Subject: Benchtop welding positioner with chuck

Hello,

We supply tools to pipe and flange workshops. Their welders still turn the work by hand, and the seams show it. We want a benchtop welding positioner that grips the work in a chuck and turns it slowly under a torch held still. We expect to sell 600 a year and can pay up to €1,300 each, chuck included.

It must carry 50 kg with the axis level, with the centre of mass up to 100 mm in front of the chuck and 100 mm off the axis, and 100 kg with the axis upright. Welders also need 30° and 60° between these. The work must not sink from any of these positions. Flanges go up to 500 mm in diameter. Long pipe of 60.3 mm must pass right through the machine, both level and upright.

Speed should be adjustable from 0.5 to 7 rpm in both directions. The welder's hands are full, so he starts and stops it by foot, or leaves it running. With the power off the work must stay where it is, and the machine must not start by itself when the power returns. Up to 180 A of welding current has to get back from the turning work without going through the bearings.

Our customers own 200 mm three-jaw chucks, and these must fit: plain back, recess 165 mm wide and 5 mm deep, three M10 threads on a 180 mm circle, 65 mm bore, 75 mm long, about 15 kg.

The machine bolts to a steel bench with M10 bolts and runs from a 230 V socket. Without work, cables and foot control it should stay within 550 x 550 mm of bench and 600 mm of height at every working angle, and weigh no more than 80 kg, so that two people can lift it. Expect spatter and grinding dust, and keep fingers out of the drive.

Regards,
Purchasing

## Design

## What the work does to the machine

I design a tenth above the brief: 540 N level and 1,080 N upright.

- **Level.** The work's centre lies 302 mm in front of the tilt pivot: 540 N x 0.302 m = 163 N m. The head is front-heavy too. This is the worst case for the tilt.
- **Upright.** The spindle stands 107 mm from the pivot: 1,080 N x 0.107 m = 116 N m.
- **Turning.** 50 kg, 100 mm off the axis, asks 50 x 9.81 x 0.1 = 49 N m.
- **Passage.** A 60.3 mm pipe needs a hollow spindle, and nothing may stand behind it.

## Choices that set the layout

| Question | Taken | Alternative | Why it loses |
|---|---|---|---|
| Turning the spindle | Bought worm gear motor beside it, with a chain | Gear motor on the spindle's axis | Its 18 mm hollow shaft blocks the pipe |
| | | Worm wheel round the spindle | 225:1 in one stage needs 225 teeth: 225 mm at module 1, specially cut, in its own oil bath. The price rules it out |
| Holding the tilt | Pin through holes | Friction clamp alone | 150 N on a 78 mm lever and M10 thread gives about 5.9 kN; at 0.15 friction and 41 mm radius that holds 36 N m of 163 |
| Pivot height | 107 mm under the spindle | On the spindle's axis | The uprights would stand where controls and gear motor go |
| Base | 4 mm plate, folded 30 mm deep | Flat plate | For the same stiffness it needs 13.4 mm and weighs 12 kg instead of 4.6 |
| Current return | Brush on the turning faceplate | Cable clamped to the work | It winds up |

## Tilting without trusting a clamp

Two 10 mm uprights carry the head on 20 mm shoulder bolts. The near one has four holes on a 70 mm radius, 30° apart; the head has one. The level work puts 163 / 0.070 = 2.3 kN on the pin, and with the head's own weight I estimate 2.8 kN. Over a 19.7 mm shank that is 2,800 / 305 mm² = 9 MPa in shear. The pin's play lets the head rock ±0.25°, which a clamp lever takes up.

The pivot is 220 mm above the bench. With the spindle upright, the cable glands point down and end 82 mm above the bench, which leaves the cords room to bend. The spindle is then 327 mm high when level, 297 mm over the base, so a 500 mm flange clears.

If the pin is out and the head drops, blocks on its sides land on the uprights at -2°.

## A spindle sized by the pipe

The bore is 65 mm, and the bearings follow from it: a sealed 6917 in front and a sealed 6916 behind, 129 mm apart. The work loads the front one with 540 x 345 / 129 = 1.4 kN, against a rating of 32 kN. The front bearing locates the spindle; the rear one floats. One locknut clamps sprocket, inner rings and spacer against a shoulder.

The faceplate is 250 mm across. Its 165 mm spigot is 4 mm high, so the chuck seats on its face and not on the bottom of its 5 mm recess.

## Eight turns a minute from 1,800

The worm gives 80:1 and the chain 45:16, together 225:1, so 1,800 rpm becomes 8 rpm. Torque is 27.5 x 45/16 x 0.97 = 75 N m. The chain pulls 27.5 / 0.0244 m = 1.1 kN, an eighth of its 8.9 kN strength. The worm is meant to hold the work when the power is off, against 49 x 16/45 = 17 N m.

The reducer sits in slots with 8 mm of travel, and a jack bolt tensions the chain. The motor hangs upright beside the head, which keeps the machine 450 mm wide.

## Getting 180 A off a turning part

A 25 x 32 mm copper-graphite brush runs on the faceplate's bare back: 200 A / 8 cm² = 25 A/cm². A spring presses it with 20 N. Its seat moves along a notched rail as the brush wears; each notch is 3.5 mm, over which the force falls to 17 N. A 5 mm laminate plate separates the holder from the housing, and no screw bridges it.

## Materials and processes at 600 a year

Patterns and moulds would be a heavy charge on 600 machines, so most pieces start as laser-cut plate or bar.

| Pieces | Material | Process | What it asks |
|---|---|---|---|
| Base, uprights, cross tubes | S235 | Laser, fold or saw, weld, powder coat | Corner reliefs; pivot and pin holes reamed after welding |
| Housing | S235 | Laser, weld, stress relieve, bore | Both bearing seats bored from the front in one setting |
| Spindle, drive shaft, pivots, pin | C45 | Turn | Reliefs and chamfers; spindle seats ground |
| Faceplate | S235 | Laser-cut ring, turned and drilled | Brush track and chuck seat left bare |
| Spindle sprocket | C45 | Turn, mill teeth, broach | ISO 606 tooth gaps |
| Guard, control box | DC01 | Laser, fold or roll, weld | Threads in weld nuts or posts |
| Brush holder | Brass CC754S | Investment cast | Fillets, even walls |
| Insulator | G10 laminate | Rout and drill | Flat shape |
| Spring seat | DC01 | Laser, fold | One bend radius |
| Spring buttons | PTFE | Turn | Round shape |
| Top cover, bearing cap, hatch | S235, hatch DC01 | Laser | Flat shapes |
| Bearing spacer | S235 | Saw from tube, face | Chamfer clear of the bearing's seal |
| Panel | Aluminium 5052 | Laser, anodise | Earth stud masked |
| Panel gasket | Foam | Laser | Self-adhesive sheet |
| Brush spring | Stainless steel 304 | Coil | Guided at both ends |

Bought: chuck, gear motor, bearings, chain, small sprocket, brush, 24 V supply, switches, foot switch, clamp lever, ball knob and the standard fasteners. The speed board is assembled to our layout.

## Order of assembly

1. Weld and coat the stand. Weld, relieve, bore and coat the housing.
2. Hang the bare housing on its pivots. Their locknuts and the index pin's ball plunger are reached through the floor, which a hatch then closes; the clamp lever follows.
3. Fit the spindle from the front, then cap, spacer, rear bearing, key, sprocket and locknut.
4. Lay the chuck's screws in the faceplate, fit it, then the chuck.
5. Fit gear motor, chain and guard.
6. Fit the cover with the brush gear.
7. Mount the control box, wire the mains, then supply and board, and close the panel last.

## Check against the brief

| Target | Verdict |
|---|---|
| 50 kg level, 100 kg upright | Pin (9 MPa; C45 yields in shear at about 170) and front bearing (1.4 of 32 kN) have ample margin; the welded frame is to be tested with 55 and 110 kg |
| 0°, 30°, 60°, 90°, no sinking | Met: the pin carries the load at all four |
| 500 mm flange | Clearance met: 594 mm over the base. Holding missed: the jaws grip bores up to about 195 mm, too little for most 500 mm flanges. These need a slotted clamping plate in the chuck's place, spaced forward so that plate and flange clear the uprights; its size, weight and cost are still open |
| 60.3 mm pipe | Level met: 65 mm through spindle and chuck, 70 in the guard. Upright missed: the base's hole is 80 mm wide, but the cords hang across it until they get new runs; for long upright pipe the bench needs a hole too |
| 0.5 to 7 rpm, both ways | Top speed met, 8 rpm; steadiness at 0.5 rpm to be tested |
| 49 N m off-centre | Met running, 75 N m; about 70 N m from rest, to be tested |
| Foot or continuous running | Met: the mode switch feeds the board's run input directly or through the foot switch |
| Still with power off | Not shown: the maker must confirm that the worm locks against 17 N m, even when shaken; if not, the motor needs a brake |
| No restart by itself | Not shown: the mode switch stays closed through a power cut, so the speed board needs a lockout that only a fresh start command clears. To be tested |
| 180 A, not through bearings | Brush and leads rated 200 A; heating to be tested |
| Chuck fit | Met: 164.98 mm spigot, 4 mm high, in the 165 x 5 mm recess; three 11 mm holes on 180 mm; 65 mm bore |
| 550 x 550 x 600 mm | With the chuck 473 x 450 mm over the working angles, 526 mm high at 30° with the jaws wide open; to be checked again with the tilt screw and with the clamping plate |
| 80 kg | 71 kg before the tilt screw, whose weight must still be added |
| Drive covered | Met: closed chain guard, with 3 mm between its pipe hole and the spindle's end, too narrow for a finger |
| Spatter and dust | Bearings sealed, control panel on a gasket; the open brush gear is to be tested |
| M10 bench bolts, 230 V | Met: 11 mm holes; 180 W |
| €1,300 | Not costed, which must be done before release, tilt screw and clamping plate included; served by the bought gear motor, the chain drive, and plate and bar for most pieces |

Weak spots, all still open:

- The head is not balanced. The welder takes the work off and supports the head before pulling the pin. Forgotten once, that can crush his hands, so a self-locking screw, cranked by hand, must carry head and work while the pin is out; its size, cost and room beside the pipe are to be worked out, within the 9 kg left.
- A steady heavy drag at low speed heats the motor; how long it may last is to be tested, and the speed board must stop the motor before it overheats. An off-centre load, which rises and falls, is easier on it.
- The welder's return must go to the brush leads, never to the bench, or current finds the bearings. Their lug hangs free and its joint must be sleeved; a marked, insulated socket on the head should replace it.
- The live rail passes 2.5 mm from the insulator's earthed washers, so dust must be cleaned out. The washers' screws must move outward or get insulating caps.
- Near the rear stop at 105°, and at the motor near 30°, the cords bend tighter than I would like, and need a yearly look. They also hang across the base's pipe hole and must be laid aside first. A pipe could cut the mains cord, so it and the pedal's must come down the near upright and the motor's must stay on the head; their bends are to be worked out over the whole tilt.

The model that follows doesn't yet have the tilt screw, the new cord runs or the clamping plate. All three hold up its release: without the screw and the cords someone could be hurt, and without the plate most 500 mm flanges can't be held. The other open points must be settled by then too.

design.py (build123d, millimetres) builds the pieces and their assembly, and ends with product, the parts list, where each made piece names the folder of its shop programs. Its other words: bodies: what moves as one, the first standing still; joins: how the copies of a body hold; joints: a tree, each at 0 in the pose drawn; flexible: thin and springy; stops: copies that meet at the end of a range; couples: gears, screws, belts and cables; followers: pushed along until they touch; springs: their two ends; order: each copy with the way it comes from, and how far; show: about six seconds of the product at work; seat: steadied by a rider; in_place: wound, tied or threaded where it sits; carries: the load of its use; yearly: how many are made in a year; spec: the ratings, loads, sizes and flows of such a product; turn: leaves its place by turning; harnesses: wires and cables with their ends, holds and runs, cut to length. Part 1 of 3:

FILE: design.py
"""Benchtop welding positioner: a tilting head turns a 200 mm chuck at 0 to 8 rpm."""
from math import asin, atan2, cos, degrees, pi, radians, sin

from build123d import *


# Stand
BASE_L, BASE_W, BASE_H, BASE_T = 445, 260, 30, 4
CORNER_GAP = 0.5  # the base's corners are welded shut and dressed; the weld metal in gaps and reliefs is not drawn
ANCHOR_GRID, ANCHOR_D, LEVEL_GRID, LEVEL_M = (405, 224), 11, (405, 184), 10
PIPE_HOLE = 80  # under the spindle when it stands upright
PIVOT_X, PIVOT_Z, SPINDLE_Z = -7, 220, 327
UPRIGHT_T, UPRIGHT_Y = 10, 82
HEEL_X, TOE_X, THROAT_L, THROAT_R, BROW_L, EYE_R = -101, 161, 97, 20, 138, 19
TILT_MIN, TILT_MAX = -2, 105  # the head comes to rest on the uprights' shoulders, and on the slope of the far one's throat
STOP_W, STOP_T, STOP_ARM = 20, 10, 58  # a block on each cheek
CROWN_R = 22  # round the top index hole
INDEX_R, INDEX_ANGLES, PIN_D, PIN_PLAY, PIVOT_PLAY = 70, (-45, -15, 15, 45), 20, 0.3, 0.1
LEVER_AT, LEVER_M, LEVER_STUD = (5, -41), 10, 25
TUBE_W, TUBE_H, TUBE_T, TUBE_R, TUBE_X = 30, 50, 2.5, 4, (-19, 112)
VENT_D = 4
PIVOT_AF, PIVOT_HEAD, PIVOT_WASHER = 30, 13, 3
PIVOT_M, PIVOT_PITCH, PIVOT_THREAD, PIVOT_NECK = 16, 1.5, 21, (13.7, 3)  # through the cheek and a locknut
SHIM_D, SHIM_T, SHIM_ROOM = 28, 0.5, 1  # DIN 988; as many as the welded frames ask, for 0.2 to 0.7 of end play at the pivots
COLLAR_D, COLLAR_H, BALL_D, BALL_M = 24, 2, 40, 10
PIN_L, PIN_THREAD, PIN_NECK = 33, 16, (7.7, 3)
DETENT_M, DETENT_L, DETENT_BALL, DETENT_STROKE, DETENT_R, DETENT_Z = 5, 12, 3, 0.9, 9.5, -27  # a ball in the pin's nose springs out behind the cheek

# Head
HEAD_REAR, HEAD_FRONT, HEAD_Y, HEAD_BOTTOM, HEAD_TOP = -60, 88, 80, 150, 405
FRONT_T, WALL_T, CHEEK_T, FLOOR_T = 25, 20, 12, 8
HAND_HOLE, HATCH, HATCH_T, HATCH_SCREWS = (75, 100, 15), (87, 126, 6), 2, [(0, -57), (0, 57)]  # the way to the pivots' locknuts
COVER_T, COVER_GRID, COVER_M = 3, (128, 148), 5
FRONT_D, FRONT_OD, FRONT_B = 85, 120, 18  # a sealed 6917 locates the spindle
BEARING_D, BEARING_OD, BEARING_B = 80, 110, 16  # a sealed 6916 floats in the rear wall
CAP_W, CAP_R, CAP_T, CAP_PCD, CAP_M = 128, 16, 4, 136, 5
BORE, NOSE_D, NOSE_L, STEP_D, STEP_L, SPINDLE_L = 65, 100, 18, 92, 2, 215
FRONT_SEAT_D, SEAT_D, SEAT_L, WAIST_D, HUB_SEAT_D = 85.01, 80.01, 20, 84.5, 79.97  # k5 under the bearings
NUT_M, NUT_PITCH, NUT_CREST, NUT_THREAD, NUT_NECK = 80, 2, 79.98, 22, (77, 4)  # 4h, so that the rear bearing passes over it
NOSE_PCD, NOSE_M, NOSE_SCREWS, NOSE_TAP, NOSE_DRILL = 82, 6, 6, 13, 15.5
SPACER_OD, SPACER_T, ABUTMENT_D = 92, 3, 89  # spacer and hub are chamfered clear of the rear bearing's seals
PLATE_X, PLATE_D, PLATE_T, PLATE_EDGE, PLATE_RECESS, PILOT_PLAY = 100, 250, 20, 1.5, 8, 0.1
SPIGOT_D, SPIGOT_H, SPIGOT_PLAY, CHUCK_PCD, CHUCK_M = 165, 4, 0.02, 180, 10  # back plate 200 for a plain chuck
NOSE_SINK, CHUCK_SINK = (11, 7), (18, 11)  # counterbores
CHUCK_D, CHUCK_L, CHUCK_ANGLE, PINION_D, PINION_Z, OILER_R = 200, 75, 18, 26, 27, 51
JAW_W, JAW_L, JAW_DEPTH, JAW_STEPS, JAW_OPEN = 22, 84, 30, (37, 22, 7), 16

# Drive: a motor of 1800 rpm, an 80:1 worm box and a 16:45 chain give 8 rpm and 75 N m, and 70 N m from rest at 12 A
CHAIN_PITCH, ROLLER_D, LINKS, BIG_TEETH, SMALL_TEETH, CENTRES = 9.525, 6.35, 62, 45, 16, 143.2  # ISO 606, 06B-1
TOOTH_T, TOOTH_TIP, TOOTH_SIDE, TOOTH_TAPER, FLANK_L = 5.3, 2, 1, 4, 5
SPROCKET_X, SPROCKET_L, BIG_HUB, SMALL_HUB, SMALL_BORE = -86, 28, 96, 37, 20
BIG_KEY, SMALL_KEY, LONG_KEY = (8, 7, 20, 4, 3.3), (6, 6, 22, 3.5, 2.8), (6, 6, 63, 3.5, 2.8)  # DIN 6885: width, height, length, depth in shaft, in hub
SHAFT_D, SHAFT_COLLAR, SHAFT_PLAY, SHAFT_M, SHAFT_TAP, SHAFT_DRILL = 18, 24, 0.02, 6, 14, 17
WORM_A, WORM_RATIO, REDUCER_W, REDUCER_HUB, REDUCER_G = 40, 80, 73, 78, 70  # worm box 040
REDUCER_PCD, REDUCER_M, REDUCER_SPIGOT, REDUCER_RECESS, REDUCER_FOOT, DRIVE_HOLE = 75, 6, 60, (60.2, 3), 50, 40
TAKE_UP, SLACKEN, JACK_X, JACK_M = 8, 1, -20, 6  # a jack bolt pushes the reducer along its slots, for 2 % of chain wear
MOTOR_D, MOTOR_L, MOTOR_FLANGE, MOTOR_PCD = 82, 165, 90, 104
GUARD_R, GUARD_END_R, GUARD_H, GUARD_T, GUARD_HOLE, SEAM_GAP = 78, 52, 50, 2, 70, 0.2
GUARD_POSTS, GUARD_M = [(90, -24), (90, 24)], 5

# Welding return
INSULATOR_X, INSULATOR_L, INSULATOR_W, INSULATOR_T, INSULATOR_M = 39, 96, 72, 5, 6
INSULATOR_SCREWS = [(23, -19), (23, 19)]
CLINCH_HOLE = 8.7  # for the insulator's nuts
HOLDER_SCREWS, HOLDER_M, HOLDER_TAP, HOLDER_DRILL, HEAD_ROOM = [(42, 0), (55, 0)], 4, 7.5, 9, 18
BRUSH_W, BRUSH_H, BRUSH_L, BRUSH_Z, BRUSH_PLAY = 32, 25, 50, 25.5, 0.3
GUIDE_X, GUIDE_L, GUIDE_WALL, PEDESTAL = 58, 33, 2.5, (26, 24)
RAIL_X, RAIL_W, RAIL_H, RAIL_NECK, RAIL_CHIN, FOOT_W, FOOT_H = -2, 14, 11.5, 8, 7.5, 21, 3
NOTCH_X, NOTCH_PITCH, NOTCHES, NOTCH = 1.5, 3.5, 11, (1.8, 2.5)  # moved up a notch as the brush wears, the seat keeps 17 to 20 N on it
SEAT_T, SEAT_H, SEAT_LEG, SEAT_SLOPE = 1.5, 39, 11, 14
CLAW_L, CLAW_GAP, CLAW_Z, SEAT_TIP = 15, 9.6, (3.3, 7.25), 13  # the seat leaves its notch when it is tipped toward the brush
BUTTON_D, BUTTON_H, PIP, PIP_HOLE, SPRING_SPIGOT = 15, 5, (5, 1.4), 5.3, (11, 5)
SPRING_OD, SPRING_WIRE, SPRING_COILS, SPRING_FREE = 14, 1.2, 10, 60

# Controls
BOX_X, BOX_Y, BOX_Z, BOX_L, BOX_H, BOX_D, BOX_T, LIP = -20, -95, 337, 212, 140, 99, 2, 15
PANEL_T, PANEL_GRID, PANEL_M = 2, (99, 125), 4
GASKET_T, GASKET_GAP, GASKET_END = 1.5, 1, 8
MODE_AT, DIRECTION_AT, KNOB_AT, FUSE_AT, BUSH_HOLE, POT_HOLE = (59, 30), (59, -30), (0, 0), (-50, 0), 12.2, 8.3
TOGGLE_KEY, FUSE_FLATS, POT_LUG, POT_LUG_HOLE = (1.7, 0.8), 11.2, (-10, 0), 3  # these keep the panel parts from turning
MAINS_ENTRY, MOTOR_ENTRY, PEDAL_ENTRY = (0, 45, 16), (-34, 45, 16), (-39, 77, 20)  # height, depth, thread; tilted, all three point down beside the base
BOX_SCREWS, BOX_M = [(x, y) for x in (-12, 78) for y in (-8, 47)], 6
SUPPLY_AT, SUPPLY_L, SUPPLY_W, SUPPLY_H, SUPPLY_GRID = (-14, 12), 127, 76.2, 32, (115.6, 64.8)  # open frame 3 x 5 in
BOARD_AT, BOARD_L, BOARD_W, BOARD_T, BOARD_GRID, BOARD_HOLE, BOARD_Z = (78, 0), 48, 108, 1.6, (38, 98), 3.2, 15
SUPPLY_INLET, SUPPLY_OUTLET, POST_PITCH, SUPPLY_TOP = (-57, 0), (57, -11), 14, 11  # a JST VH header for the mains, M4 posts for plus and minus
SUPPLY_POSTS = [(SUPPLY_OUTLET[0], SUPPLY_OUTLET[1] + s * POST_PITCH / 2) for s in (-1, 1)]
POWER_PADS, MOTOR_PADS = [(18, -1 + 3.96 * k) for k in range(2)], [(-2.54 + 5.08 * k, -48) for k in range(2)]
PANEL_PADS, PEDAL_PADS, ENCODER_PAD = [(-8.75 + 2.5 * k, 48) for k in range(8)], [(17 + 2.5 * k, 13) for k in range(2)], (-19.5, 40.5)
EARTH_STUDS, PANEL_EARTH, EARTH_M, STANDOFF_D = [(-85, -50), (-67, -50)], (-80, -20), 4, 4.2
PEDAL_AT, PLUG_AT = (-145, 325, 0), (-40, 335, 20)  # on the bench behind the machine, with their spare cord

# Wiring
CORD_D, PEDAL_CORD_D, CONDUIT_BORE = 7, 6, 12
LEAD_GRID, LEAD_LENGTHS = (23, 11), (111, 114, 114, 117)  # where the leads leave the brush
CLIP_W, CLIP_T, CLIP_ARM, CLIP_M = 10, 1.2, 8, 4  # nylon P-clips, sprung open over the cord
BLOCK_AT, BLOCK_W, BLOCK_H, BLOCK_PITCH, BLOCK_Z, BLOCK_M = (-94, 30), 19, 13, 10, 5, 3  # mains terminals; the box's end keeps them from turning
BACK_CLIP, BOTTOM_STUDS = (0, -50), [(-45, 78), (5, 66)]  # along the bottom and from the back: for the panel's earth and the pedal cord's clip
STAND_CLIPS, CLIP_LIFT = [(-38, -162), (-13, -162)], 6  # behind the far upright; spacers keep the mains cord and the motor's off its edge
MOUNT_W, MOUNT_H = 19, 4.5  # self-adhesive bases for cable ties
MOTOR_OUTLET = (0, -MOTOR_D / 2 - 14, -MOTOR_L)  # the motor's gland is an elbow, which keeps the cord off the upright

CLEAR = {3: 3.4, 4: 4.5, 5: 5.5, 6: 6.6, 10: 11}
PITCH = {3: 0.5, 4: 0.7, 5: 0.8, 6: 1, 8: 1.25, 10: 1.5}
TAP_DEPTH, DRILL_DEPTH = 12, 15  # blind M5 holes in the housing
LOW, HIGH = (Align.CENTER, Align.CENTER, Align.MIN), (Align.CENTER, Align.CENTER, Align.MAX)


def polar(radius, angle):
    return Vector(radius, 0).rotate(Axis.Z, angle)


def pitch_radius(teeth):
    return CHAIN_PITCH / 2 / sin(pi / teeth)


def grid(size, nx=2):
    return [(size[0] * (i - (nx - 1) / 2), size[1] * j) for i in range(nx) for j in (-0.5, 0.5)]


def ring(circle, count, start=0):
    return [polar(circle / 2, start + 360 * k / count) for k in range(count)]


HEAD_L, HEAD_H, INNER_Y = HEAD_FRONT - HEAD_REAR, HEAD_TOP - HEAD_BOTTOM, HEAD_Y - CHEEK_T
HEAD_X, RISE, ABOVE = (HEAD_FRONT + HEAD_REAR) / 2, SPINDLE_Z - PIVOT_Z, HEAD_TOP - SPINDLE_Z
COVER_SCREWS = [(HEAD_X + x, y) for x, y in grid(COVER_GRID)]
INDEX_HOLES = [polar(INDEX_R, a) for a in INDEX_ANGLES]
CHEEK_SCREWS = [(BOX_X + x - PIVOT_X, BOX_Z + y - PIVOT_Z) for x, y in BOX_SCREWS]
STANDOFFS = [Vector(centre) + p for centre, size in ((BOARD_AT, BOARD_GRID), (SUPPLY_AT, SUPPLY_GRID)) for p in grid(size)]
PIVOT_SHANK = SHIM_ROOM + PIVOT_WASHER + UPRIGHT_T + UPRIGHT_Y - HEAD_Y
SHOULDER_ANGLE = INDEX_ANGLES[-1] + 90 + degrees(asin((CROWN_R - EYE_R) / INDEX_R))  # the way that the upright's edge faces between eye and crown
FLOOR_L, FLOOR_X = HEAD_L - WALL_T - FRONT_T, HEAD_X + (WALL_T - FRONT_T) / 2
DRIVE_ANGLE = degrees(asin((GUARD_R - GUARD_END_R) / CENTRES))  # the guard's top lies level
DRIVE_AT = polar(CENTRES, DRIVE_ANGLE)
EAR_AT = DRIVE_AT + (TAKE_UP / 2 - SLACKEN, 0)  # the middle of the slots
GUARD_L, GUARD_ANGLE = EAR_AT.length, degrees(atan2(EAR_AT.Y, EAR_AT.X))
WALL_POSTS = [Vector(p).rotate(Axis.Z, GUARD_ANGLE) for p in GUARD_POSTS]
JACK_AT = (JACK_X - PIVOT_X, RISE + DRIVE_AT.Y)
NOSE_X, REDUCER_X, REAR_BEARING_X = PLATE_X + PLATE_RECESS, HEAD_REAR + WALL_T, SPROCKET_X + SPROCKET_L
SPACER_L, SPACER_EDGE, HUB_EDGE = HEAD_FRONT - REAR_BEARING_X - FRONT_B - BEARING_B, (SPACER_OD - ABUTMENT_D) / 2, (BIG_HUB - ABUTMENT_D) / 2
HOLLOW_X, COLLAR_X = REDUCER_X - (REDUCER_HUB - REDUCER_W) / 2, REAR_BEARING_X + SHIM_ROOM
COLLAR_L = HOLLOW_X - COLLAR_X
BIG_KEY_Z = REAR_BEARING_X - NOSE_X - BIG_KEY[2] / 2 - 1.5
SHAFT_KEYS = [(SMALL_KEY, SMALL_BORE, -SPROCKET_L / 2 + 1), (LONG_KEY, SHAFT_D, COLLAR_L + REDUCER_HUB / 2)]  # key, diameter, middle
SHAFT_ENDS = 1 - SPROCKET_L, COLLAR_L + REDUCER_HUB - 1
HOLDER_Z, NOTCH_Z = HEAD_TOP + COVER_T + INSULATOR_T, RAIL_H - NOTCH[1]
SPRING_X = NOTCH_X + SEAT_T + BUTTON_H
SPRING_L = PLATE_X - BRUSH_L - BUTTON_H - SPRING_X

PIN_R, PIVOT_R, PIVOT_END, PIN_END = (PIN_D - PIN_PLAY) / 2, (PIN_D - PIVOT_PLAY) / 2, -PIVOT_SHANK - PIVOT_THREAD, COLLAR_H + PIN_THREAD
SHOULDER_Z, REAR_SEAT_Z, NECK_Z, PLATE_H = -NOSE_L - STEP_L, REAR_BEARING_X - NOSE_X, NUT_THREAD - SPINDLE_L, PLATE_T + SPIGOT_H
NOSE_R, SPIGOT_R, SEAT_R, JOURNAL_R = (NOSE_D - PILOT_PLAY) / 2, (SPIGOT_D - SPIGOT_PLAY) / 2, (SMALL_BORE - SHAFT_PLAY) / 2, (SHAFT_D - SHAFT_PLAY) / 2

# Outlines of the turned pieces as (radius, z), each from a free end
PIVOT_STEM = [(PIVOT_M / 2 - 1.2, PIVOT_END), (PIVOT_M / 2, PIVOT_END + 1.2), (PIVOT_M / 2, -PIVOT_SHANK), (PIVOT_R, -PIVOT_SHANK), (PIVOT_R, 0), (0.6 * PIVOT_AF, 0)]
PIVOT_TOP = [(PIVOT_AF / 2 - 0.5, PIVOT_HEAD), (0.6 * PIVOT_AF, PIVOT_HEAD - 2)]
PIN_STEM = [(PIN_R - 1, -PIN_L), (PIN_R, 2 - PIN_L), (PIN_R, 0), (COLLAR_D / 2, 0), (COLLAR_D / 2, COLLAR_H)]
PIN_STUD = [(BALL_M / 2 - 1.2, PIN_END), (BALL_M / 2, PIN_END - 1.2), (BALL_M / 2, COLLAR_H), (COLLAR_D / 2, COLLAR_H)]
SPINDLE_BODY = [(NUT_M / 2 - 1.5, -SPINDLE_L), (NUT_CREST / 2, 1.5 - SPINDLE_L), (NUT_CREST / 2, NECK_Z), (HUB_SEAT_D / 2, NECK_Z + NUT_NECK[1]),
                (HUB_SEAT_D / 2, REAR_SEAT_Z - 0.5), (SEAT_D / 2, REAR_SEAT_Z), (SEAT_D / 2, REAR_SEAT_Z + SEAT_L), (WAIST_D / 2 - 1, REAR_SEAT_Z + SEAT_L),
                (WAIST_D / 2, REAR_SEAT_Z + SEAT_L + 1), (WAIST_D / 2, SHOULDER_Z - SEAT_L - 1), (FRONT_SEAT_D / 2, SHOULDER_Z - SEAT_L), (FRONT_SEAT_D / 2, SHOULDER_Z),
                (STEP_D / 2, SHOULDER_Z), (STEP_D / 2, -NOSE_L), (NOSE_R, -NOSE_L), (NOSE_R, -1)]
SPINDLE_NOSE = [(NOSE_R - 1, 0), (NOSE_R, -1)]
PLATE_BORE = [(NOSE_D / 2 + 0.5, 0), (NOSE_D / 2, 0.5), (NOSE_D / 2, PLATE_RECESS), (BORE / 2, PLATE_RECESS), (BORE / 2, PLATE_H)]
PLATE_BACK = [(PLATE_D / 2 - 0.5, 0), (PLATE_D / 2, 0.5), (PLATE_D / 2, 0.7 * PLATE_T)]
PLATE_FRONT = [(SPIGOT_R - 0.5, PLATE_H), (SPIGOT_R, PLATE_H - 0.5), (SPIGOT_R, PLATE_T), (PLATE_D / 2 - PLATE_EDGE, PLATE_T),
               (PLATE_D / 2, PLATE_T - PLATE_EDGE), PLATE_BACK[-1]]
SHAFT_SEAT = [(SEAT_R - 0.5, SHAFT_ENDS[0]), (SEAT_R, SHAFT_ENDS[0] + 0.5), (SEAT_R, 0), (SHAFT_COLLAR / 2, 0)]
SHAFT_JOURNAL = [(JOURNAL_R - 0.5, SHAFT_ENDS[1]), (JOURNAL_R, SHAFT_ENDS[1] - 0.5), (JOURNAL_R, COLLAR_L), (SHAFT_COLLAR / 2, COLLAR_L), (SHAFT_COLLAR / 2, 0)]
BUTTON = [(SPRING_SPIGOT[0] / 2 - 1, BUTTON_H + SPRING_SPIGOT[1]), (SPRING_SPIGOT[0] / 2, BUTTON_H + SPRING_SPIGOT[1] - 1), (SPRING_SPIGOT[0] / 2, BUTTON_H),
          (BUTTON_D / 2, BUTTON_H), (BUTTON_D / 2, 0)]

# A leg of the spring seat as (height, distance from the web's back), from its foot to its top
SEAT_SIDE = [(NOTCH_Z, 3 * SEAT_T), (CLAW_Z[0], 3 * SEAT_T), (CLAW_Z[0], CLAW_L), (CLAW_Z[1], CLAW_L), (CLAW_Z[1], SEAT_LEG), (SEAT_H - SEAT_SLOPE, SEAT_LEG),
             (SEAT_H, 3 * SEAT_T)]


def front(x, y, z):
    """A place whose z points at the welder and whose y points up."""
    return Plane((x, y, z), x_dir=(1, 0, 0), z_dir=(0, -1, 0)).location


def axial(x, y=0, z=SPINDLE_Z):
    """A place whose z runs along the spindle and whose y points up."""
    return Plane((x, y, z), x_dir=(0, 1, 0), z_dir=(1, 0, 0)).location


def turned(*profile):
    with BuildPart() as body:
        with BuildSketch(Plane.XZ):
            Polygon(*profile, align=None)
        revolve(axis=Axis.Z)
    return body.part


def tapped(m, depth=TAP_DEPTH, drilled=DRILL_DEPTH):
    """The room of a blind tapped hole, down from z = 0."""
    core = (m - PITCH[m]) / 2
    return turned((0, 0), (m / 2, 0), (m / 2, -depth), (core, -depth), (core, -drilled), (0, -drilled - 0.6 * core))


def relief(m, neck, z):
    """The room of a thread's undercut."""
    return Pos(0, 0, z) * make_sleeve(neck[0], m + 1, neck[1])


def hexagon(flats, height):
    with BuildPart() as body:
        with BuildSketch():
            RegularPolygon(flats / 2, 6, major_radius=False)
        extrude(amount=height)
        add(turned((0, 0), (0.6 * flats, 0), (0.6 * flats, height - 0.07 * flats), (0.48 * flats, height), (0, height)), mode=Mode.INTERSECT)
    return body.part


def loop(big, small, centres):
    """The outline round the spindle and the drive shaft, which lies on +x."""
    angle = 90 - degrees(asin((big - small) / centres))
    with BuildSketch() as outline:
        with BuildLine():
            left = CenterArc((0, 0), big, angle, 360 - 2 * angle)
            right = CenterArc((centres, 0), small, -angle, 2 * angle)
            Line(left @ 1, right @ 0)
            Line(right @ 1, left @ 0)
        make_face()
    return outline.sketch


# ---- Stand

def make_base():
    """Lies on its top face; the ends overlap the sides."""
    with BuildPart() as base:
        Box(BASE_L, BASE_W, BASE_H, align=LOW)
        fillet(base.edges().group_by(Axis.Z)[0], 2 * BASE_T)
        offset(amount=-BASE_T, openings=base.faces().sort_by(Axis.Z)[-1])
        with GridLocations(BASE_L, BASE_W, 2, 2):
            Box(4 * BASE_T, 4 * BASE_T, 4 * BASE_T, mode=Mode.SUBTRACT)  # corner reliefs
        with GridLocations(BASE_L - 2 * BASE_T - CORNER_GAP, BASE_W - BASE_T, 2, 2):
            Box(CORNER_GAP, BASE_T, BASE_H, align=LOW, mode=Mode.SUBTRACT)
        with Locations((PIVOT_X - RISE, 0)):
            Hole(PIPE_HOLE / 2)
        with Locations(grid(ANCHOR_GRID)):
            Hole(ANCHOR_D / 2)
        with Locations(grid(LEVEL_GRID)):
            Hole(LEVEL_M / 2)
    return base.part


def upright_plate():
    """The origin is the pivot."""
    foot, crown = BASE_H - PIVOT_Z, INDEX_HOLES[-1]
    with BuildPart() as upright:
        with BuildSketch() as outline:
            with BuildLine():
                top = CenterArc(crown, CROWN_R, 30, SHOULDER_ANGLE - 30)
                eye = CenterArc((0, 0), EYE_R, SHOULDER_ANGLE, TILT_MAX + 90 - SHOULDER_ANGLE)
                throat = eye @ 1 + polar(THROAT_L, TILT_MAX - 180)
                Line(top @ 1, eye @ 0)
                Polyline(eye @ 1, throat, (HEEL_X, foot), (TOE_X, foot), top @ 0 + polar(BROW_L, -60), top @ 0)
            make_face()
            fillet(outline.vertices().sort_by_distance(throat)[0], THROAT_R)
        extrude(amount=UPRIGHT_T, dir=(0, 0, 1))
        Hole(PIN_D / 2)
    return upright.part


def make_far_upright():
    with BuildPart() as upright:
        add(upright_plate())
        with Locations(STAND_CLIPS):
            Hole(CLIP_M / 2)
    return upright.part


def make_near_upright():
    with BuildPart() as upright:
        add(upright_plate())
        with Locations(INDEX_HOLES):
            Hole(PIN_D / 2)
        with Locations(LEVER_AT):
            Hole(LEVER_M / 2)
    return upright.part


def make_cross_tube():
    with BuildPart() as tube:
        with BuildSketch():
            RectangleRounded(TUBE_W, TUBE_H, TUBE_R)
            RectangleRounded(TUBE_W - 2 * TUBE_T, TUBE_H - 2 * TUBE_T, TUBE_R - TUBE_T, mode=Mode.SUBTRACT)
        extrude(amount=UPRIGHT_Y, both=True)
        Cylinder(VENT_D / 2, TUBE_H, rotation=(90, 0, 0), align=LOW, mode=Mode.SUBTRACT)
    return tube.part


def make_pivot_bolt():
    with BuildPart() as bolt:
        with BuildSketch():
            RegularPolygon(PIVOT_AF / 2, 6, major_radius=False)
        extrude(amount=PIVOT_SHANK + PIVOT_THREAD, both=True)
        add(turned((0, PIVOT_END), *PIVOT_STEM, *PIVOT_TOP[::-1], (0, PIVOT_HEAD)), mode=Mode.INTERSECT)
        add(relief(PIVOT_M, PIVOT_NECK, -PIVOT_SHANK - PIVOT_NECK[1]), mode=Mode.SUBTRACT)
    return bolt.part


def make_index_pin():
    with BuildPart() as pin:
        add(turned((0, -PIN_L), *PIN_STEM, *PIN_STUD[-2::-1], (0, PIN_END)))
        add(relief(BALL_M, PIN_NECK, COLLAR_H), mode=Mode.SUBTRACT)
        with Locations((0, 0, DETENT_Z)):
            Cylinder(DETENT_M / 2, PIN_D, rotation=(0, 90, 0), mode=Mode.SUBTRACT)
    return pin.part


# ---- Housing: the cheeks' origin is the pivot, the walls' the spindle

def cheek(rear, screws):
    with BuildPart() as plate:
        with Locations((rear - PIVOT_X, HEAD_BOTTOM - PIVOT_Z)):
            Box(HEAD_FRONT - rear, HEAD_H, CHEEK_T, align=Align.MIN)
        Hole(PIVOT_M / 2)
        with Locations([(x - PIVOT_X, HEAD_TOP - PIVOT_Z, CHEEK_T / 2) for x, y in screws]):
            add(tapped(COVER_M), rotation=(-90, 0, 0), mode=Mode.SUBTRACT)
    return plate.part


def make_near_cheek():
    with BuildPart() as plate:
        add(cheek(HEAD_REAR, COVER_SCREWS[::2]))
        with Locations(INDEX_HOLES[0]):
            Hole(PIN_D / 2)
        with Locations(CHEEK_SCREWS):
            Hole(BOX_M / 2)
    return plate.part


def make_far_cheek():
    with BuildPart() as plate:
        add(cheek(HEAD_REAR + WALL_T, COVER_SCREWS[3:]))
        with Locations(JACK_AT):
            Hole(JACK_M / 2)
    return plate.part


def make_stop_block():
    with BuildPart() as block:
        Box(STOP_W, STOP_W, STOP_T, align=LOW)
    return block.part


def make_front_wall():
    with BuildPart() as wall:
        with Locations((0, ABOVE - HEAD_H / 2)):
            Box(2 * INNER_Y, HEAD_H, FRONT_T, align=LOW)
        with Locations((0, 0, FRONT_T)):
            CounterBoreHole(BEARING_OD / 2, FRONT_OD / 2, FRONT_B)
            with Locations(ring(CAP_PCD, 4, 45)):
                add(tapped(CAP_M), mode=Mode.SUBTRACT)
    return wall.part


def make_rear_wall():
    """Its ear carries the reducer, in slots that take up the chain."""
    with BuildPart() as wall:
        with BuildSketch():
            add(loop(GUARD_R, GUARD_END_R, GUARD_L), rotation=GUARD_ANGLE)
            split(bisect_by=Plane.YZ)
            with Locations((-INNER_Y, ABOVE - HEAD_H)):
                Rectangle(INNER_Y + HEAD_Y, HEAD_H, align=Align.MIN)
            with Locations((0, EYE_R - RISE)):  # this step lands on the far upright's throat and ends the tilt
                Rectangle(UPRIGHT_Y + UPRIGHT_T, RISE, align=Align.MIN)
            Circle(BEARING_OD / 2, mode=Mode.SUBTRACT)
            with Locations(EAR_AT):
                SlotCenterToCenter(TAKE_UP, DRIVE_HOLE, mode=Mode.SUBTRACT)
                with Locations(ring(REDUCER_PCD, 4, 45)):
                    SlotCenterToCenter(TAKE_UP, CLEAR[REDUCER_M], mode=Mode.SUBTRACT)
        extrude(amount=WALL_T, dir=(0, 0, 1))
        with BuildSketch(Plane.XY.offset(WALL_T)):
            with Locations(EAR_AT):
                SlotCenterToCenter(TAKE_UP, REDUCER_RECESS[0])
        extrude(amount=-REDUCER_RECESS[1], mode=Mode.SUBTRACT)
        with Locations(WALL_POSTS):
            add(tapped(GUARD_M), rotation=(180, 0, 0), mode=Mode.SUBTRACT)
        with Locations((COVER_GRID[1] / 2, ABOVE, WALL_T / 2)):
            add(tapped(COVER_M), rotation=(-90, 0, 0), mode=Mode.SUBTRACT)
    return wall.part


def make_floor():
    with BuildPart() as floor:
        with BuildSketch():
            Rectangle(FLOOR_L, 2 * INNER_Y)
            RectangleRounded(*HAND_HOLE, mode=Mode.SUBTRACT)
        extrude(amount=FLOOR_T)
        with Locations(HATCH_SCREWS):
            Hole(COVER_M / 2)
    return floor.part


def make_hatch():
    with BuildPart() as hatch:
        with BuildSketch():
            RectangleRounded(*HATCH)
            with Locations(HATCH_SCREWS):
                Circle(CLEAR[COVER_M] / 2, mode=Mode.SUBTRACT)
        extrude(amount=HATCH_T)
    return hatch.part


def make_top_cover():
    with BuildPart() as cover:
        with BuildSketch():
            with Locations((HEAD_X, 0)):
                RectangleRounded(HEAD_L, 2 * HEAD_Y, 2)
            with Locations(COVER_SCREWS):
                Circle(CLEAR[COVER_M] / 2, mode=Mode.SUBTRACT)
            with Locations(INSULATOR_SCREWS):
                Circle(CLINCH_HOLE / 2, mode=Mode.SUBTRACT)
            SlotArc(Edge.make_line(*HOLDER_SCREWS), HEAD_ROOM, mode=Mode.SUBTRACT)  # keeps clear of the live holder's screws
        extrude(amount=COVER_T)
    return cover.part


def make_bearing_cap():
    with BuildPart() as cap:
        with BuildSketch():
            RectangleRounded(CAP_W, CAP_W, CAP_R)
        extrude(amount=CAP_T)
        Hole(BEARING_OD / 2)
        with Locations(ring(CAP_PCD, 4, 45)):
            Hole(CLEAR[CAP_M] / 2)
    return cap.part


# ---- Spindle and drive

def make_key(width, height, length):
    with BuildPart() as key:
        with BuildSketch(Plane.YZ):
            SlotOverall(length, width, rotation=90)
        extrude(amount=height)
    return key.part


def keyed(key, diameter):
    """A key in its keyway, on the +x side of a shaft."""
    return Pos(diameter / 2 - key[3]) * make_key(*key[:3])


def make_spindle():
    """The nose face lies on z = 0."""
    with BuildPart() as spindle:
        add(turned((BORE / 2, -SPINDLE_L), *SPINDLE_BODY, SPINDLE_NOSE[0], (BORE / 2, 0)))
        add(relief(NUT_M, NUT_NECK, NECK_Z), mode=Mode.SUBTRACT)
        with Locations(ring(NOSE_PCD, NOSE_SCREWS)):
            add(tapped(NOSE_M, NOSE_TAP, NOSE_DRILL), mode=Mode.SUBTRACT)
        with Locations((0, 0, BIG_KEY_Z)):
            add(keyed(BIG_KEY, BEARING_D), mode=Mode.SUBTRACT)
    return spindle.part


def make_bearing_spacer():
    with BuildPart() as spacer:
        add(make_sleeve(SPACER_OD - 2 * SPACER_T, SPACER_OD, SPACER_L))
        chamfer(spacer.edges().group_by(Axis.Z)[0].sort_by(SortBy.RADIUS)[-1], SPACER_EDGE)
    return spacer.part


def make_faceplate():
    """The back, on which the brush runs, lies on z = 0."""
    with BuildPart() as plate:
        add(turned(*PLATE_BORE, *PLATE_FRONT[:-1], *PLATE_BACK[1::-1]))
        with Locations((0, 0, PLATE_H)), Locations(ring(NOSE_PCD, NOSE_SCREWS)):
            CounterBoreHole(CLEAR[NOSE_M] / 2, NOSE_SINK[0] / 2, NOSE_SINK[1])
        with Locations(ring(CHUCK_PCD, 3, 30)), Locations(Rot(180, 0, 0)):
            CounterBoreHole(CLEAR[CHUCK_M] / 2, CHUCK_SINK[0] / 2, CHUCK_SINK[1])
    return plate.part


def tooth_gap(teeth):
    """ISO 606 gap on +x: the radii of seat and flank, where they meet, and the flank's outer end."""
    seat, flank, angle = 0.505 * ROLLER_D, 0.12 * ROLLER_D * (teeth + 2), 110 + 45 / teeth
    root = Vector(pitch_radius(teeth), 0) + polar(seat, angle)
    return seat, flank, root, root + polar(flank, angle) - polar(flank, angle + degrees(FLANK_L / flank))


def sprocket_profile(teeth, hub, bore, edge):
    tip = pitch_radius(teeth) + TOOTH_TIP
    return [(bore / 2, 0), (tip - TOOTH_TAPER, 0), (tip, TOOTH_SIDE), (tip, TOOTH_T - TOOTH_SIDE), (tip - TOOTH_TAPER, TOOTH_T),
            (hub / 2, TOOTH_T), (hub / 2, SPROCKET_L - edge), (hub / 2 - edge, SPROCKET_L), (bore / 2, SPROCKET_L)]


def make_sprocket(teeth=BIG_TEETH, hub=BIG_HUB, bore=BEARING_D, edge=HUB_EDGE, key=BIG_KEY):
    seat, flank, root, tip = tooth_gap(teeth)
    with BuildSketch() as gap:
        with BuildLine():
            ThreePointArc(root, (pitch_radius(teeth) - seat, 0), (root.X, -root.Y))
            mirror(RadiusArc(root, tip, -flank), Plane.XZ)
            Line(tip, (tip.X, -tip.Y))
        make_face()
    with BuildPart() as wheel:
        add(turned(*sprocket_profile(teeth, hub, bore, edge)))
        with BuildSketch():
            with PolarLocations(0, teeth):
                add(gap.sketch)
            Rectangle(bore / 2 + key[4], key[0], align=(Align.MIN, Align.CENTER))
        extrude(amount=SPROCKET_L, dir=(0, 0, 1), mode=Mode.SUBTRACT)
    return wheel.part


def make_drive_shaft():
    """The collar's face lies on z = 0; shims on it bring the sprockets in line."""
    rear, end = SHAFT_ENDS
    with BuildPart() as shaft:
        add(turned((0, rear), *SHAFT_SEAT, *SHAFT_JOURNAL[-2::-1], (0, end)))
        with Locations(Pos(0, 0, end), Pos(0, 0, rear) * Rot(180, 0, 0)):
            add(tapped(SHAFT_M, SHAFT_TAP, SHAFT_DRILL), mode=Mode.SUBTRACT)
        for key, diameter, z in SHAFT_KEYS:
            with Locations((0, 0, z)):
                add(keyed(key, diameter), mode=Mode.SUBTRACT)
    return shaft.part


def make_guard_rim():
    with BuildPart() as rim:
        with BuildSketch():
            add(loop(GUARD_R, GUARD_END_R, GUARD_L))
            add(loop(GUARD_R - GUARD_T, GUARD_END_R - GUARD_T, GUARD_L), mode=Mode.SUBTRACT)
            with Locations(Rot(0, 0, GUARD_ANGLE) * Pos(GUARD_L / 2, -GUARD_R)):
                Rectangle(SEAM_GAP, 4 * GUARD_T, mode=Mode.SUBTRACT)  # welded seam
        extrude(amount=GUARD_H)
    return rim.part


def make_guard_plate():
    with BuildPart() as plate:
        with BuildSketch():
            add(loop(GUARD_R, GUARD_END_R, GUARD_L))
            Circle(GUARD_HOLE / 2, mode=Mode.SUBTRACT)
            with Locations(GUARD_POSTS):
                Circle(CLEAR[GUARD_M] / 2, mode=Mode.SUBTRACT)
        extrude(amount=GUARD_T)
    return plate.part


# ---- Welding return: x as in the product, z from the face on which each piece stands

def make_insulator():
    with BuildPart() as plate:
        with Locations((INSULATOR_X, 0)):
            Box(INSULATOR_L, INSULATOR_W, INSULATOR_T, align=LOW)
        with Locations(INSULATOR_SCREWS):
            Hole(CLEAR[INSULATOR_M] / 2)
        with Locations(HOLDER_SCREWS):
            Hole(CLEAR[HOLDER_M] / 2)
    return plate.part


def holder_casting():
    start = (Align.MIN, Align.CENTER, Align.MIN)
    with BuildPart() as holder:
        with BuildSketch(Plane.YZ.offset(GUIDE_X)):
            with Locations((0, BRUSH_Z)):
                RectangleRounded(BRUSH_W + 2 * GUIDE_WALL, BRUSH_H + 2 * GUIDE_WALL, 1.5)
                RectangleRounded(BRUSH_W + 2 * BRUSH_PLAY, BRUSH_H + 2 * BRUSH_PLAY, 0.8, mode=Mode.SUBTRACT)
        extrude(amount=GUIDE_L)
        with Locations((GUIDE_X, 0)):
            Box(*PEDESTAL, RAIL_H, align=start)
        with Locations((RAIL_X, 0)):
            Box(GUIDE_X - RAIL_X, FOOT_W, FOOT_H, align=start)
            Box(GUIDE_X - RAIL_X, RAIL_NECK, RAIL_H, align=start)
        with Locations((RAIL_X, 0, RAIL_CHIN)):
            Box(GUIDE_X - RAIL_X, RAIL_W, RAIL_H - RAIL_CHIN, align=start)
        fillet([e for e in holder.edges().filter_by(Axis.X) + holder.edges().filter_by(Axis.Y) if e.is_interior and e.length > 20], 0.8)
        with Locations([(NOTCH_X + k * NOTCH_PITCH, 0, NOTCH_Z) for k in range(NOTCHES)]):
            Box(NOTCH[0], RAIL_W, NOTCH[1], align=start, mode=Mode.SUBTRACT)
    return holder.part


def make_brush_holder():
    with BuildPart() as holder:
        add(holder_casting())
        with Locations([Pos(p) * Rot(180, 0, 0) for p in HOLDER_SCREWS]):
            add(tapped(HOLDER_M, HOLDER_TAP, HOLDER_DRILL), mode=Mode.SUBTRACT)
    return holder.part


def make_spring_seat():
    """A channel that lies on its web; y runs up from the holder's underside. The web stands in a notch, and two claws hook under the rail's head."""
    with BuildPart() as seat:
        with BuildSketch(Plane.XZ):
            with Locations((0, CLAW_L / 2)):
                RectangleRounded(FOOT_W, CLAW_L, 2 * SEAT_T)
                RectangleRounded(FOOT_W - 2 * SEAT_T, CLAW_L - 2 * SEAT_T, SEAT_T, mode=Mode.SUBTRACT)
                Rectangle(CLAW_GAP, CLAW_L, align=(Align.CENTER, Align.MIN), mode=Mode.SUBTRACT)
        extrude(amount=-SEAT_H)
        with BuildSketch(Plane.YZ):
            Polygon((SEAT_H, 0), (NOTCH_Z, 0), *SEAT_SIDE, align=None)
        extrude(amount=FOOT_W, both=True, mode=Mode.INTERSECT)
        with Locations((0, BRUSH_Z)):
            Hole(PIP_HOLE / 2)
    return seat.part


def make_spring_button():
    """Centres the spring and keeps the welding current out of it."""
    return turned((0, BUTTON[0][1]), *BUTTON, (PIP[0] / 2, 0), (PIP[0] / 2, -PIP[1]), (0, -PIP[1]))


def make_brush_spring():
    return make_sleeve(SPRING_OD - 2 * SPRING_WIRE, SPRING_OD, SPRING_L)


# ---- Control box: it lies on its back

def make_control_box():
    """Back, top and bottom, with lips for the panel; both ends are welded on all round and dressed."""
    with BuildPart() as box:
        with BuildSketch(Plane.YZ):
            with Locations((0, BOX_D / 2)):
                RectangleRounded(BOX_H, BOX_D, 2 * BOX_T)
                RectangleRounded(BOX_H - 2 * BOX_T, BOX_D - 2 * BOX_T, BOX_T, mode=Mode.SUBTRACT)
                Rectangle(BOX_H - 2 * LIP, BOX_D, align=(Align.CENTER, Align.MIN), mode=Mode.SUBTRACT)
        extrude(amount=BOX_L / 2 - BOX_T, both=True)
        with Locations((0, 0, BOX_D)), Locations(grid(PANEL_GRID, 3)):
            Hole(CLEAR[PANEL_M] / 2, BOX_T)
        with Locations(BOX_SCREWS):
            Hole(CLEAR[BOX_M] / 2, BOX_T)
        with Locations(STANDOFFS):
            Hole(STANDOFF_D / 2, BOX_T)
        with Locations(*EARTH_STUDS, BACK_CLIP, *[Pos(x, -BOX_H / 2, z) * Rot(90, 0, 0) for x, z in BOTTOM_STUDS]):
            Hole(EARTH_M / 2, BOX_T)
        with Locations(BLOCK_AT):
            Hole(BLOCK_M / 2, BOX_T)
    return box.part


def make_box_end():
    """x is the height in the box, y the depth."""
    with BuildPart() as end:
        with BuildSketch():
            RectangleRounded(BOX_H, BOX_D, 2 * BOX_T, align=(Align.CENTER, Align.MIN))
        extrude(amount=BOX_T)
    return end.part


def make_entry_end():
    with BuildPart() as end:
        add(make_box_end())
        for height, depth, thread in (MAINS_ENTRY, MOTOR_ENTRY, PEDAL_ENTRY):
            with Locations((height, depth)):
                Hole(thread / 2 + 0.2)
    return end.part


def panel_outline():
    with BuildSketch() as outline:
        RectangleRounded(BOX_L, BOX_H, 2)
        with Locations(grid(PANEL_GRID, 3)):
            Circle(CLEAR[PANEL_M] / 2, mode=Mode.SUBTRACT)
    return outline.sketch


def make_panel_gasket():
    with BuildPart() as gasket:
        with BuildSketch():
            add(panel_outline())
            RectangleRounded(BOX_L - 2 * GASKET_END, BOX_H - 2 * LIP, 4, mode=Mode.SUBTRACT)
        extrude(amount=GASKET_T)
    return gasket.part


def make_panel():
    with BuildSketch() as fuse_hole:
        Circle(BUSH_HOLE / 2)
        Rectangle(FUSE_FLATS, BUSH_HOLE, mode=Mode.INTERSECT)
    with BuildPart() as panel:
        with BuildSketch():
            add(panel_outline())
            with Locations(MODE_AT, DIRECTION_AT):
                Circle(BUSH_HOLE / 2, mode=Mode.SUBTRACT)
                with Locations((0, -BUSH_HOLE / 2)):
                    Rectangle(TOGGLE_KEY[0], 2 * TOGGLE_KEY[1])
            with Locations(FUSE_AT):
                add(fuse_hole.sketch, mode=Mode.SUBTRACT)
            with Locations(KNOB_AT):
                Circle(POT_HOLE / 2, mode=Mode.SUBTRACT)
                with Locations(POT_LUG):
                    Circle(POT_LUG_HOLE / 2, mode=Mode.SUBTRACT)
        extrude(amount=PANEL_T)
    return panel.part


def make_speed_board():
    with BuildPart() as board:
        Box(BOARD_L, BOARD_W, BOARD_T, align=LOW)
        with Locations(grid(BOARD_GRID)):
            Hole(BOARD_HOLE / 2)
    return board.part


# ---- Standard parts

def make_sleeve(bore, outside, length):
    return turned((bore / 2, 0), (outside / 2, 0), (outside / 2, length), (bore / 2, length))


def make_shim():
    return make_sleeve(PIN_D, SHIM_D, SHIM_T)

def make_cap_screw(m, length):
    r = 0.75 * m + 0.5
    with BuildPart() as screw:
        add(turned((0, -length), (m / 2, -length), (m / 2, 0), (r, 0), (r, 0.9 * m), (r - 0.1 * m, m), (0, m)))
        with BuildSketch(Plane.XY.offset(m)):
            RegularPolygon(0.4 * m, 6, major_radius=False)
        extrude(amount=-0.55 * m, mode=Mode.SUBTRACT)
    return screw.part


def make_pan_screw(m, length):
    head, height = {3: (5.6, 2.4), 4: (8, 3.1), 5: (9.5, 3.7), 6: (12, 4.6)}[m]
    with BuildPart() as screw:
        Cylinder(head / 2, height, align=LOW)
        fillet(screw.edges().sort_by(Axis.Z)[-1], 0.6 * height)
        with Locations(Pos(0, 0, height), Pos(0, 0, height) * Rot(0, 0, 90)):
            Box(m, m / 5, height, mode=Mode.SUBTRACT)
        Cylinder(m / 2, length, align=HIGH)
    return screw.part


def make_hex_bolt(m, length):
    with BuildPart() as bolt:
        add(hexagon(*{6: (10, 4), 8: (13, 5.3)}[m]))
        Cylinder(m / 2, length, align=HIGH)
    return bolt.part


def make_nut(m, flats, height):
    with BuildPart() as nut:
        add(hexagon(flats, height))
        Hole(m / 2)
    return nut.part


def make_clinch_nut():
    return turned((INSULATOR_M / 2, -0.9), (CLINCH_HOLE / 2, -0.9), (CLINCH_HOLE / 2, 0), (5.5, 0), (5.5, 4), (INSULATOR_M / 2, 4))


def make_weld_nut():
    with BuildPart() as nut:
        Box(7, 7, 3.5, align=LOW)
        Hole(PANEL_M / 2)
    return nut.part


def make_weld_stud():
    return turned((0, 0), (2.75, 0), (2.75, 0.8), (EARTH_M / 2, 0.8), (EARTH_M / 2, 12), (0, 12))


def make_detent_body():
    """Its nose lies on z = 0."""
    with BuildPart() as body:
        Cylinder(DETENT_M / 2, DETENT_L, align=HIGH)
        Hole(DETENT_BALL / 2 + 0.05, 6)
        with Locations((0, 0, -DETENT_L)):
            Box(DETENT_M, 0.8, 2, mode=Mode.SUBTRACT)
    return body.part


def make_detent_ball():
    with BuildPart() as ball:
        with Locations((0, 0, DETENT_STROKE - DETENT_BALL / 2)):
            Sphere(DETENT_BALL / 2)
    return ball.part


def make_guard_post():
    with BuildPart() as post:
        add(hexagon(8, GUARD_H))
        Cylinder(GUARD_M / 2, 8, align=HIGH)
        with Locations((0, 0, GUARD_H)):
            Hole(GUARD_M / 2, 10)
    return post.part


def make_bearing_ring(inside, outside, width, outer):
    bore, mean, od = inside / 2, (inside + outside) / 4, outside / 2
    if outer:  # with the seals, which lie below the faces
        return turned((mean - 2.9, 0.5), (mean + 3, 0.5), (mean + 3, 0), (od - 1, 0), (od, 1), (od, width - 1), (od - 1, width),
                      (mean + 3, width), (mean + 3, width - 0.5), (mean - 2.9, width - 0.5))
    return turned((bore + 1, 0), (mean - 3, 0), (mean - 3, width), (bore + 1, width), (bore, width - 1), (bore, 1))


def make_lock_nut():
    with BuildPart() as nut:
        add(turned((NUT_M / 2, 0), (48, 0), (52.5, 4.5), (52.5, 18), (NUT_M / 2, 18)))
        with PolarLocations(52.5, 3, 60):
            Box(7, 8, 18, align=LOW, mode=Mode.SUBTRACT)
    return nut.part


def chain_pins():
    """The angles of the rollers on the small sprocket, and the middles of all rollers."""
    big, small = pitch_radius(BIG_TEETH), pitch_radius(SMALL_TEETH)
    lean = degrees(asin((big - small) / CENTRES))
    run, wrap = CENTRES * cos(radians(lean)) / CHAIN_PITCH, SMALL_TEETH * (0.5 - lean / 180)  # in pitches
    start = (90 - lean + DRIVE_ANGLE - CHUCK_ANGLE) * BIG_TEETH / 360 % 1
    angles, pins = [], []
    for s in (start + k for k in range(LINKS)):
        if s < run:
            pins.append(polar(big, 90 - lean) + polar(s * CHAIN_PITCH, -lean))
        elif s < run + wrap:
            angles.append(90 - lean - (s - run) * 360 / SMALL_TEETH)
            pins.append(Vector(CENTRES, 0) + polar(small, angles[-1]))
        elif s < 2 * run + wrap:
            pins.append(polar(big, lean - 90) + polar((2 * run + wrap - s) * CHAIN_PITCH, lean))
        else:
            pins.append(polar(big, 90 - lean + (LINKS - s) * 360 / BIG_TEETH))
    return angles, pins


def make_chain():
    big, small, plate = pitch_radius(BIG_TEETH), pitch_radius(SMALL_TEETH), 8.2 / 2
    with BuildPart() as chain:
        with BuildSketch(Plane.XY.offset(2.9), Plane.XY.offset(-5.4)):
            add(loop(big + plate, small + plate, CENTRES))
            add(loop(big - plate, small - plate, CENTRES), mode=Mode.SUBTRACT)
        extrude(amount=2.5)
        with Locations(chain_pins()[1]):
            Cylinder(ROLLER_D / 2, 8)
    return chain.part


# ---- Bought units

def make_reducer():
    """Its mounting face lies on z = 0, about the output; the motor hangs toward -y."""
    mid = REDUCER_W / 2
    with BuildPart() as case:
        with Locations((10.75, 0, mid)):
            Box(121.5, 100, 46)
        with Locations((3.25 - REDUCER_FOOT, 0, mid), (68.25, 0, mid)):
            Box(6.5, 100, 71)  # feet
            with Locations([(0, y, z) for y in (-35, 35) for z in (-30, 30)]):
                Cylinder(3.25, 6.5, rotation=(0, 90, 0), mode=Mode.SUBTRACT)
        with Locations((0, 0, mid)):
            Cylinder(43, REDUCER_W)
            Cylinder(REDUCER_SPIGOT / 2, REDUCER_HUB)
            Cylinder(15.1, REDUCER_HUB, mode=Mode.SUBTRACT)
        with Locations((0, 0, 0), (0, 0, REDUCER_W)), Locations(ring(REDUCER_PCD, 4, 45)):
            Cylinder(REDUCER_M / 2, 22, mode=Mode.SUBTRACT)
        with Locations(Pos(WORM_A, -REDUCER_G, mid) * Rot(-90, 0, 0)):
            Cylinder(26, REDUCER_G + 52, align=LOW)
            Box(MOTOR_FLANGE, MOTOR_FLANGE, 10, align=LOW)
            with Locations(ring(MOTOR_PCD, 4, 45)):
                Cylinder(REDUCER_M / 2, 10, align=LOW, mode=Mode.SUBTRACT)
    return case.part


def make_reducer_output():
    with BuildPart() as sleeve:
        add(make_sleeve(SHAFT_D, 30, REDUCER_HUB))
        Box(SHAFT_D / 2 + SMALL_KEY[4], SMALL_KEY[0], REDUCER_HUB, align=(Align.MIN, Align.CENTER, Align.MIN), mode=Mode.SUBTRACT)
    return sleeve.part


def make_motor():
    """The flange's face lies on z = 0."""
    with BuildPart() as motor:
        Cylinder(MOTOR_D / 2, MOTOR_L, align=HIGH)
        fillet(motor.edges().sort_by(Axis.Z)[0], 4)
        Box(MOTOR_FLANGE, MOTOR_FLANGE, 10, align=HIGH)
        with Locations(ring(MOTOR_PCD, 4, 45)):
            Hole(CLEAR[REDUCER_M] / 2, 10)
        with Locations((0, 0, 22 - MOTOR_L)):
            Cylinder(11, MOTOR_D + 6, rotation=(0, 90, 0))  # brush caps
            Cylinder(8, 8 - MOTOR_OUTLET[1], rotation=(90, 0, 0), align=LOW)  # cord gland
        with Locations(MOTOR_OUTLET):
            Cylinder(7, 22, align=LOW)
    return motor.part


def jaw_section(play):
    with BuildSketch() as section:
        Rectangle(JAW_W + 2 * play, JAW_DEPTH + play, align=(Align.CENTER, Align.MAX))
        with Locations((JAW_W / 2 + play, -JAW_DEPTH / 2), (-JAW_W / 2 - play, -JAW_DEPTH / 2)):
            Rectangle(9, 10 - 2 * play, mode=Mode.SUBTRACT)
    return section.sketch


PINION_PLACES = [Rot(0, 0, a) * Pos(CHUCK_D / 2, 0, PINION_Z) * Rot(0, 90, 0) for a in (180, 300, 60)]


def make_chuck():
    r = CHUCK_D / 2
    with BuildPart() as body:
        add(turned((BORE / 2, 5), (SPIGOT_D / 2, 5), (SPIGOT_D / 2, 0), (r - 1, 0), (r, 1), (r, CHUCK_L - 1.5), (r - 1.5, CHUCK_L), (BORE / 2, CHUCK_L)))
        with BuildSketch(*[Plane((0, 0, CHUCK_L), x_dir=polar(1, a + 90), z_dir=polar(1, a)) for a in (0, 120, 240)]):
            add(jaw_section(0.05))
        extrude(amount=r, mode=Mode.SUBTRACT)
        with Locations(ring(CHUCK_PCD, 3, 30)):
            Hole(CHUCK_M / 2, 20)
        with Locations(PINION_PLACES):
            CounterSinkHole(PINION_D / 2 + 0.05, PINION_D / 2 + 2, 30, 90)
        with Locations(Pos(0, 0, CHUCK_L) * Pos(polar(OILER_R, 60))):
            Hole(5, 6)
    return body.part


def make_chuck_jaw():
    """Its gripping edge stands on the origin, at the chuck's face."""
    step = JAW_L / len(JAW_STEPS)
    with BuildPart() as jaw:
        for k, height in enumerate(JAW_STEPS):
            with BuildPart() as tread:
                with BuildSketch():
                    Rectangle(JAW_L, JAW_W, align=(Align.MIN, Align.CENTER))
                    with Locations((-JAW_OPEN, 0)):
                        Circle(JAW_OPEN + (k + 1) * step + 0.7 * (k == 2), mode=Mode.INTERSECT)
                extrude(amount=height)
                chamfer(tread.edges().group_by(Axis.Z)[-1], 1)
        with BuildSketch(Plane.YZ):
            add(jaw_section(0))
        extrude(amount=JAW_L)
        for k, height in enumerate(JAW_STEPS[1:], 1):  # grooves in the risers
            with Locations((-JAW_OPEN, 0, height + 3), (-JAW_OPEN, 0, height + 8.5)):
                add(make_sleeve(2 * (JAW_OPEN + k * step - 1), 2 * (JAW_OPEN + k * step + 1), 1.5), mode=Mode.SUBTRACT)
        with Locations([(0, 0, z) for z in range(6, JAW_STEPS[0], 6)]):
            Box(2.5, JAW_W, 2.5, rotation=(0, 45, 0), mode=Mode.SUBTRACT)  # serrations
        with Locations((JAW_L, 0, -JAW_DEPTH)):
            Box(16, JAW_W, 12, mode=Mode.SUBTRACT)
        with BuildSketch():  # bevelled nose
            Polygon((0, 2), (5.2, JAW_W / 2), (0, JAW_W / 2), align=None)
            mirror(about=Plane.XZ)
        extrude(amount=JAW_STEPS[0], both=True, mode=Mode.SUBTRACT)
    return jaw.part


def make_chuck_pinion():
    with BuildPart() as pinion:
        add(turned((0, -30), (PINION_D / 2, -30), (PINION_D / 2, -2), (PINION_D / 2 - 1, -1), (9, -1), (5, -5), (0, -5)))
        Box(12, 12, 20, rotation=(0, 0, 30), align=HIGH, mode=Mode.SUBTRACT)  # key square
    return pinion.part


def make_ball_knob():
    with BuildPart() as knob:
        with Locations((0, 0, BALL_D / 2 - 3)):
            Sphere(BALL_D / 2)
        split(bisect_by=Plane.XY)
        Hole(BALL_M / 2, PIN_THREAD + 3)
    return knob.part


def make_lever_handle():
    with BuildPart() as handle:
        for x, z, width, height in ((0, 21, 17, 14), (78, 42, 11, 7)):
            with BuildSketch(Plane.YZ.offset(x)):
                with Locations((0, z)):
                    RectangleRounded(width, height, 2.5)
        loft()
        add(turned((0, 5), (10, 5), (9.5, 27), (8, 29), (0, 29)))
        Cylinder(4, 29, align=LOW, mode=Mode.SUBTRACT)
    return handle.part


def make_lever_stud():
    r = LEVER_M / 2
    return turned((0, -LEVER_STUD), (r - 1, -LEVER_STUD), (r, 1 - LEVER_STUD), (r, 0), (8, 0), (8, 5), (4, 5), (4, 25), (0, 25))


def make_brush():
    with BuildPart() as brush:
        Box(BRUSH_W, BRUSH_H, BRUSH_L, align=LOW)
        chamfer(brush.edges().filter_by(Axis.Z), 1)
        Hole(PIP_HOLE / 2, 2)
    return brush.part
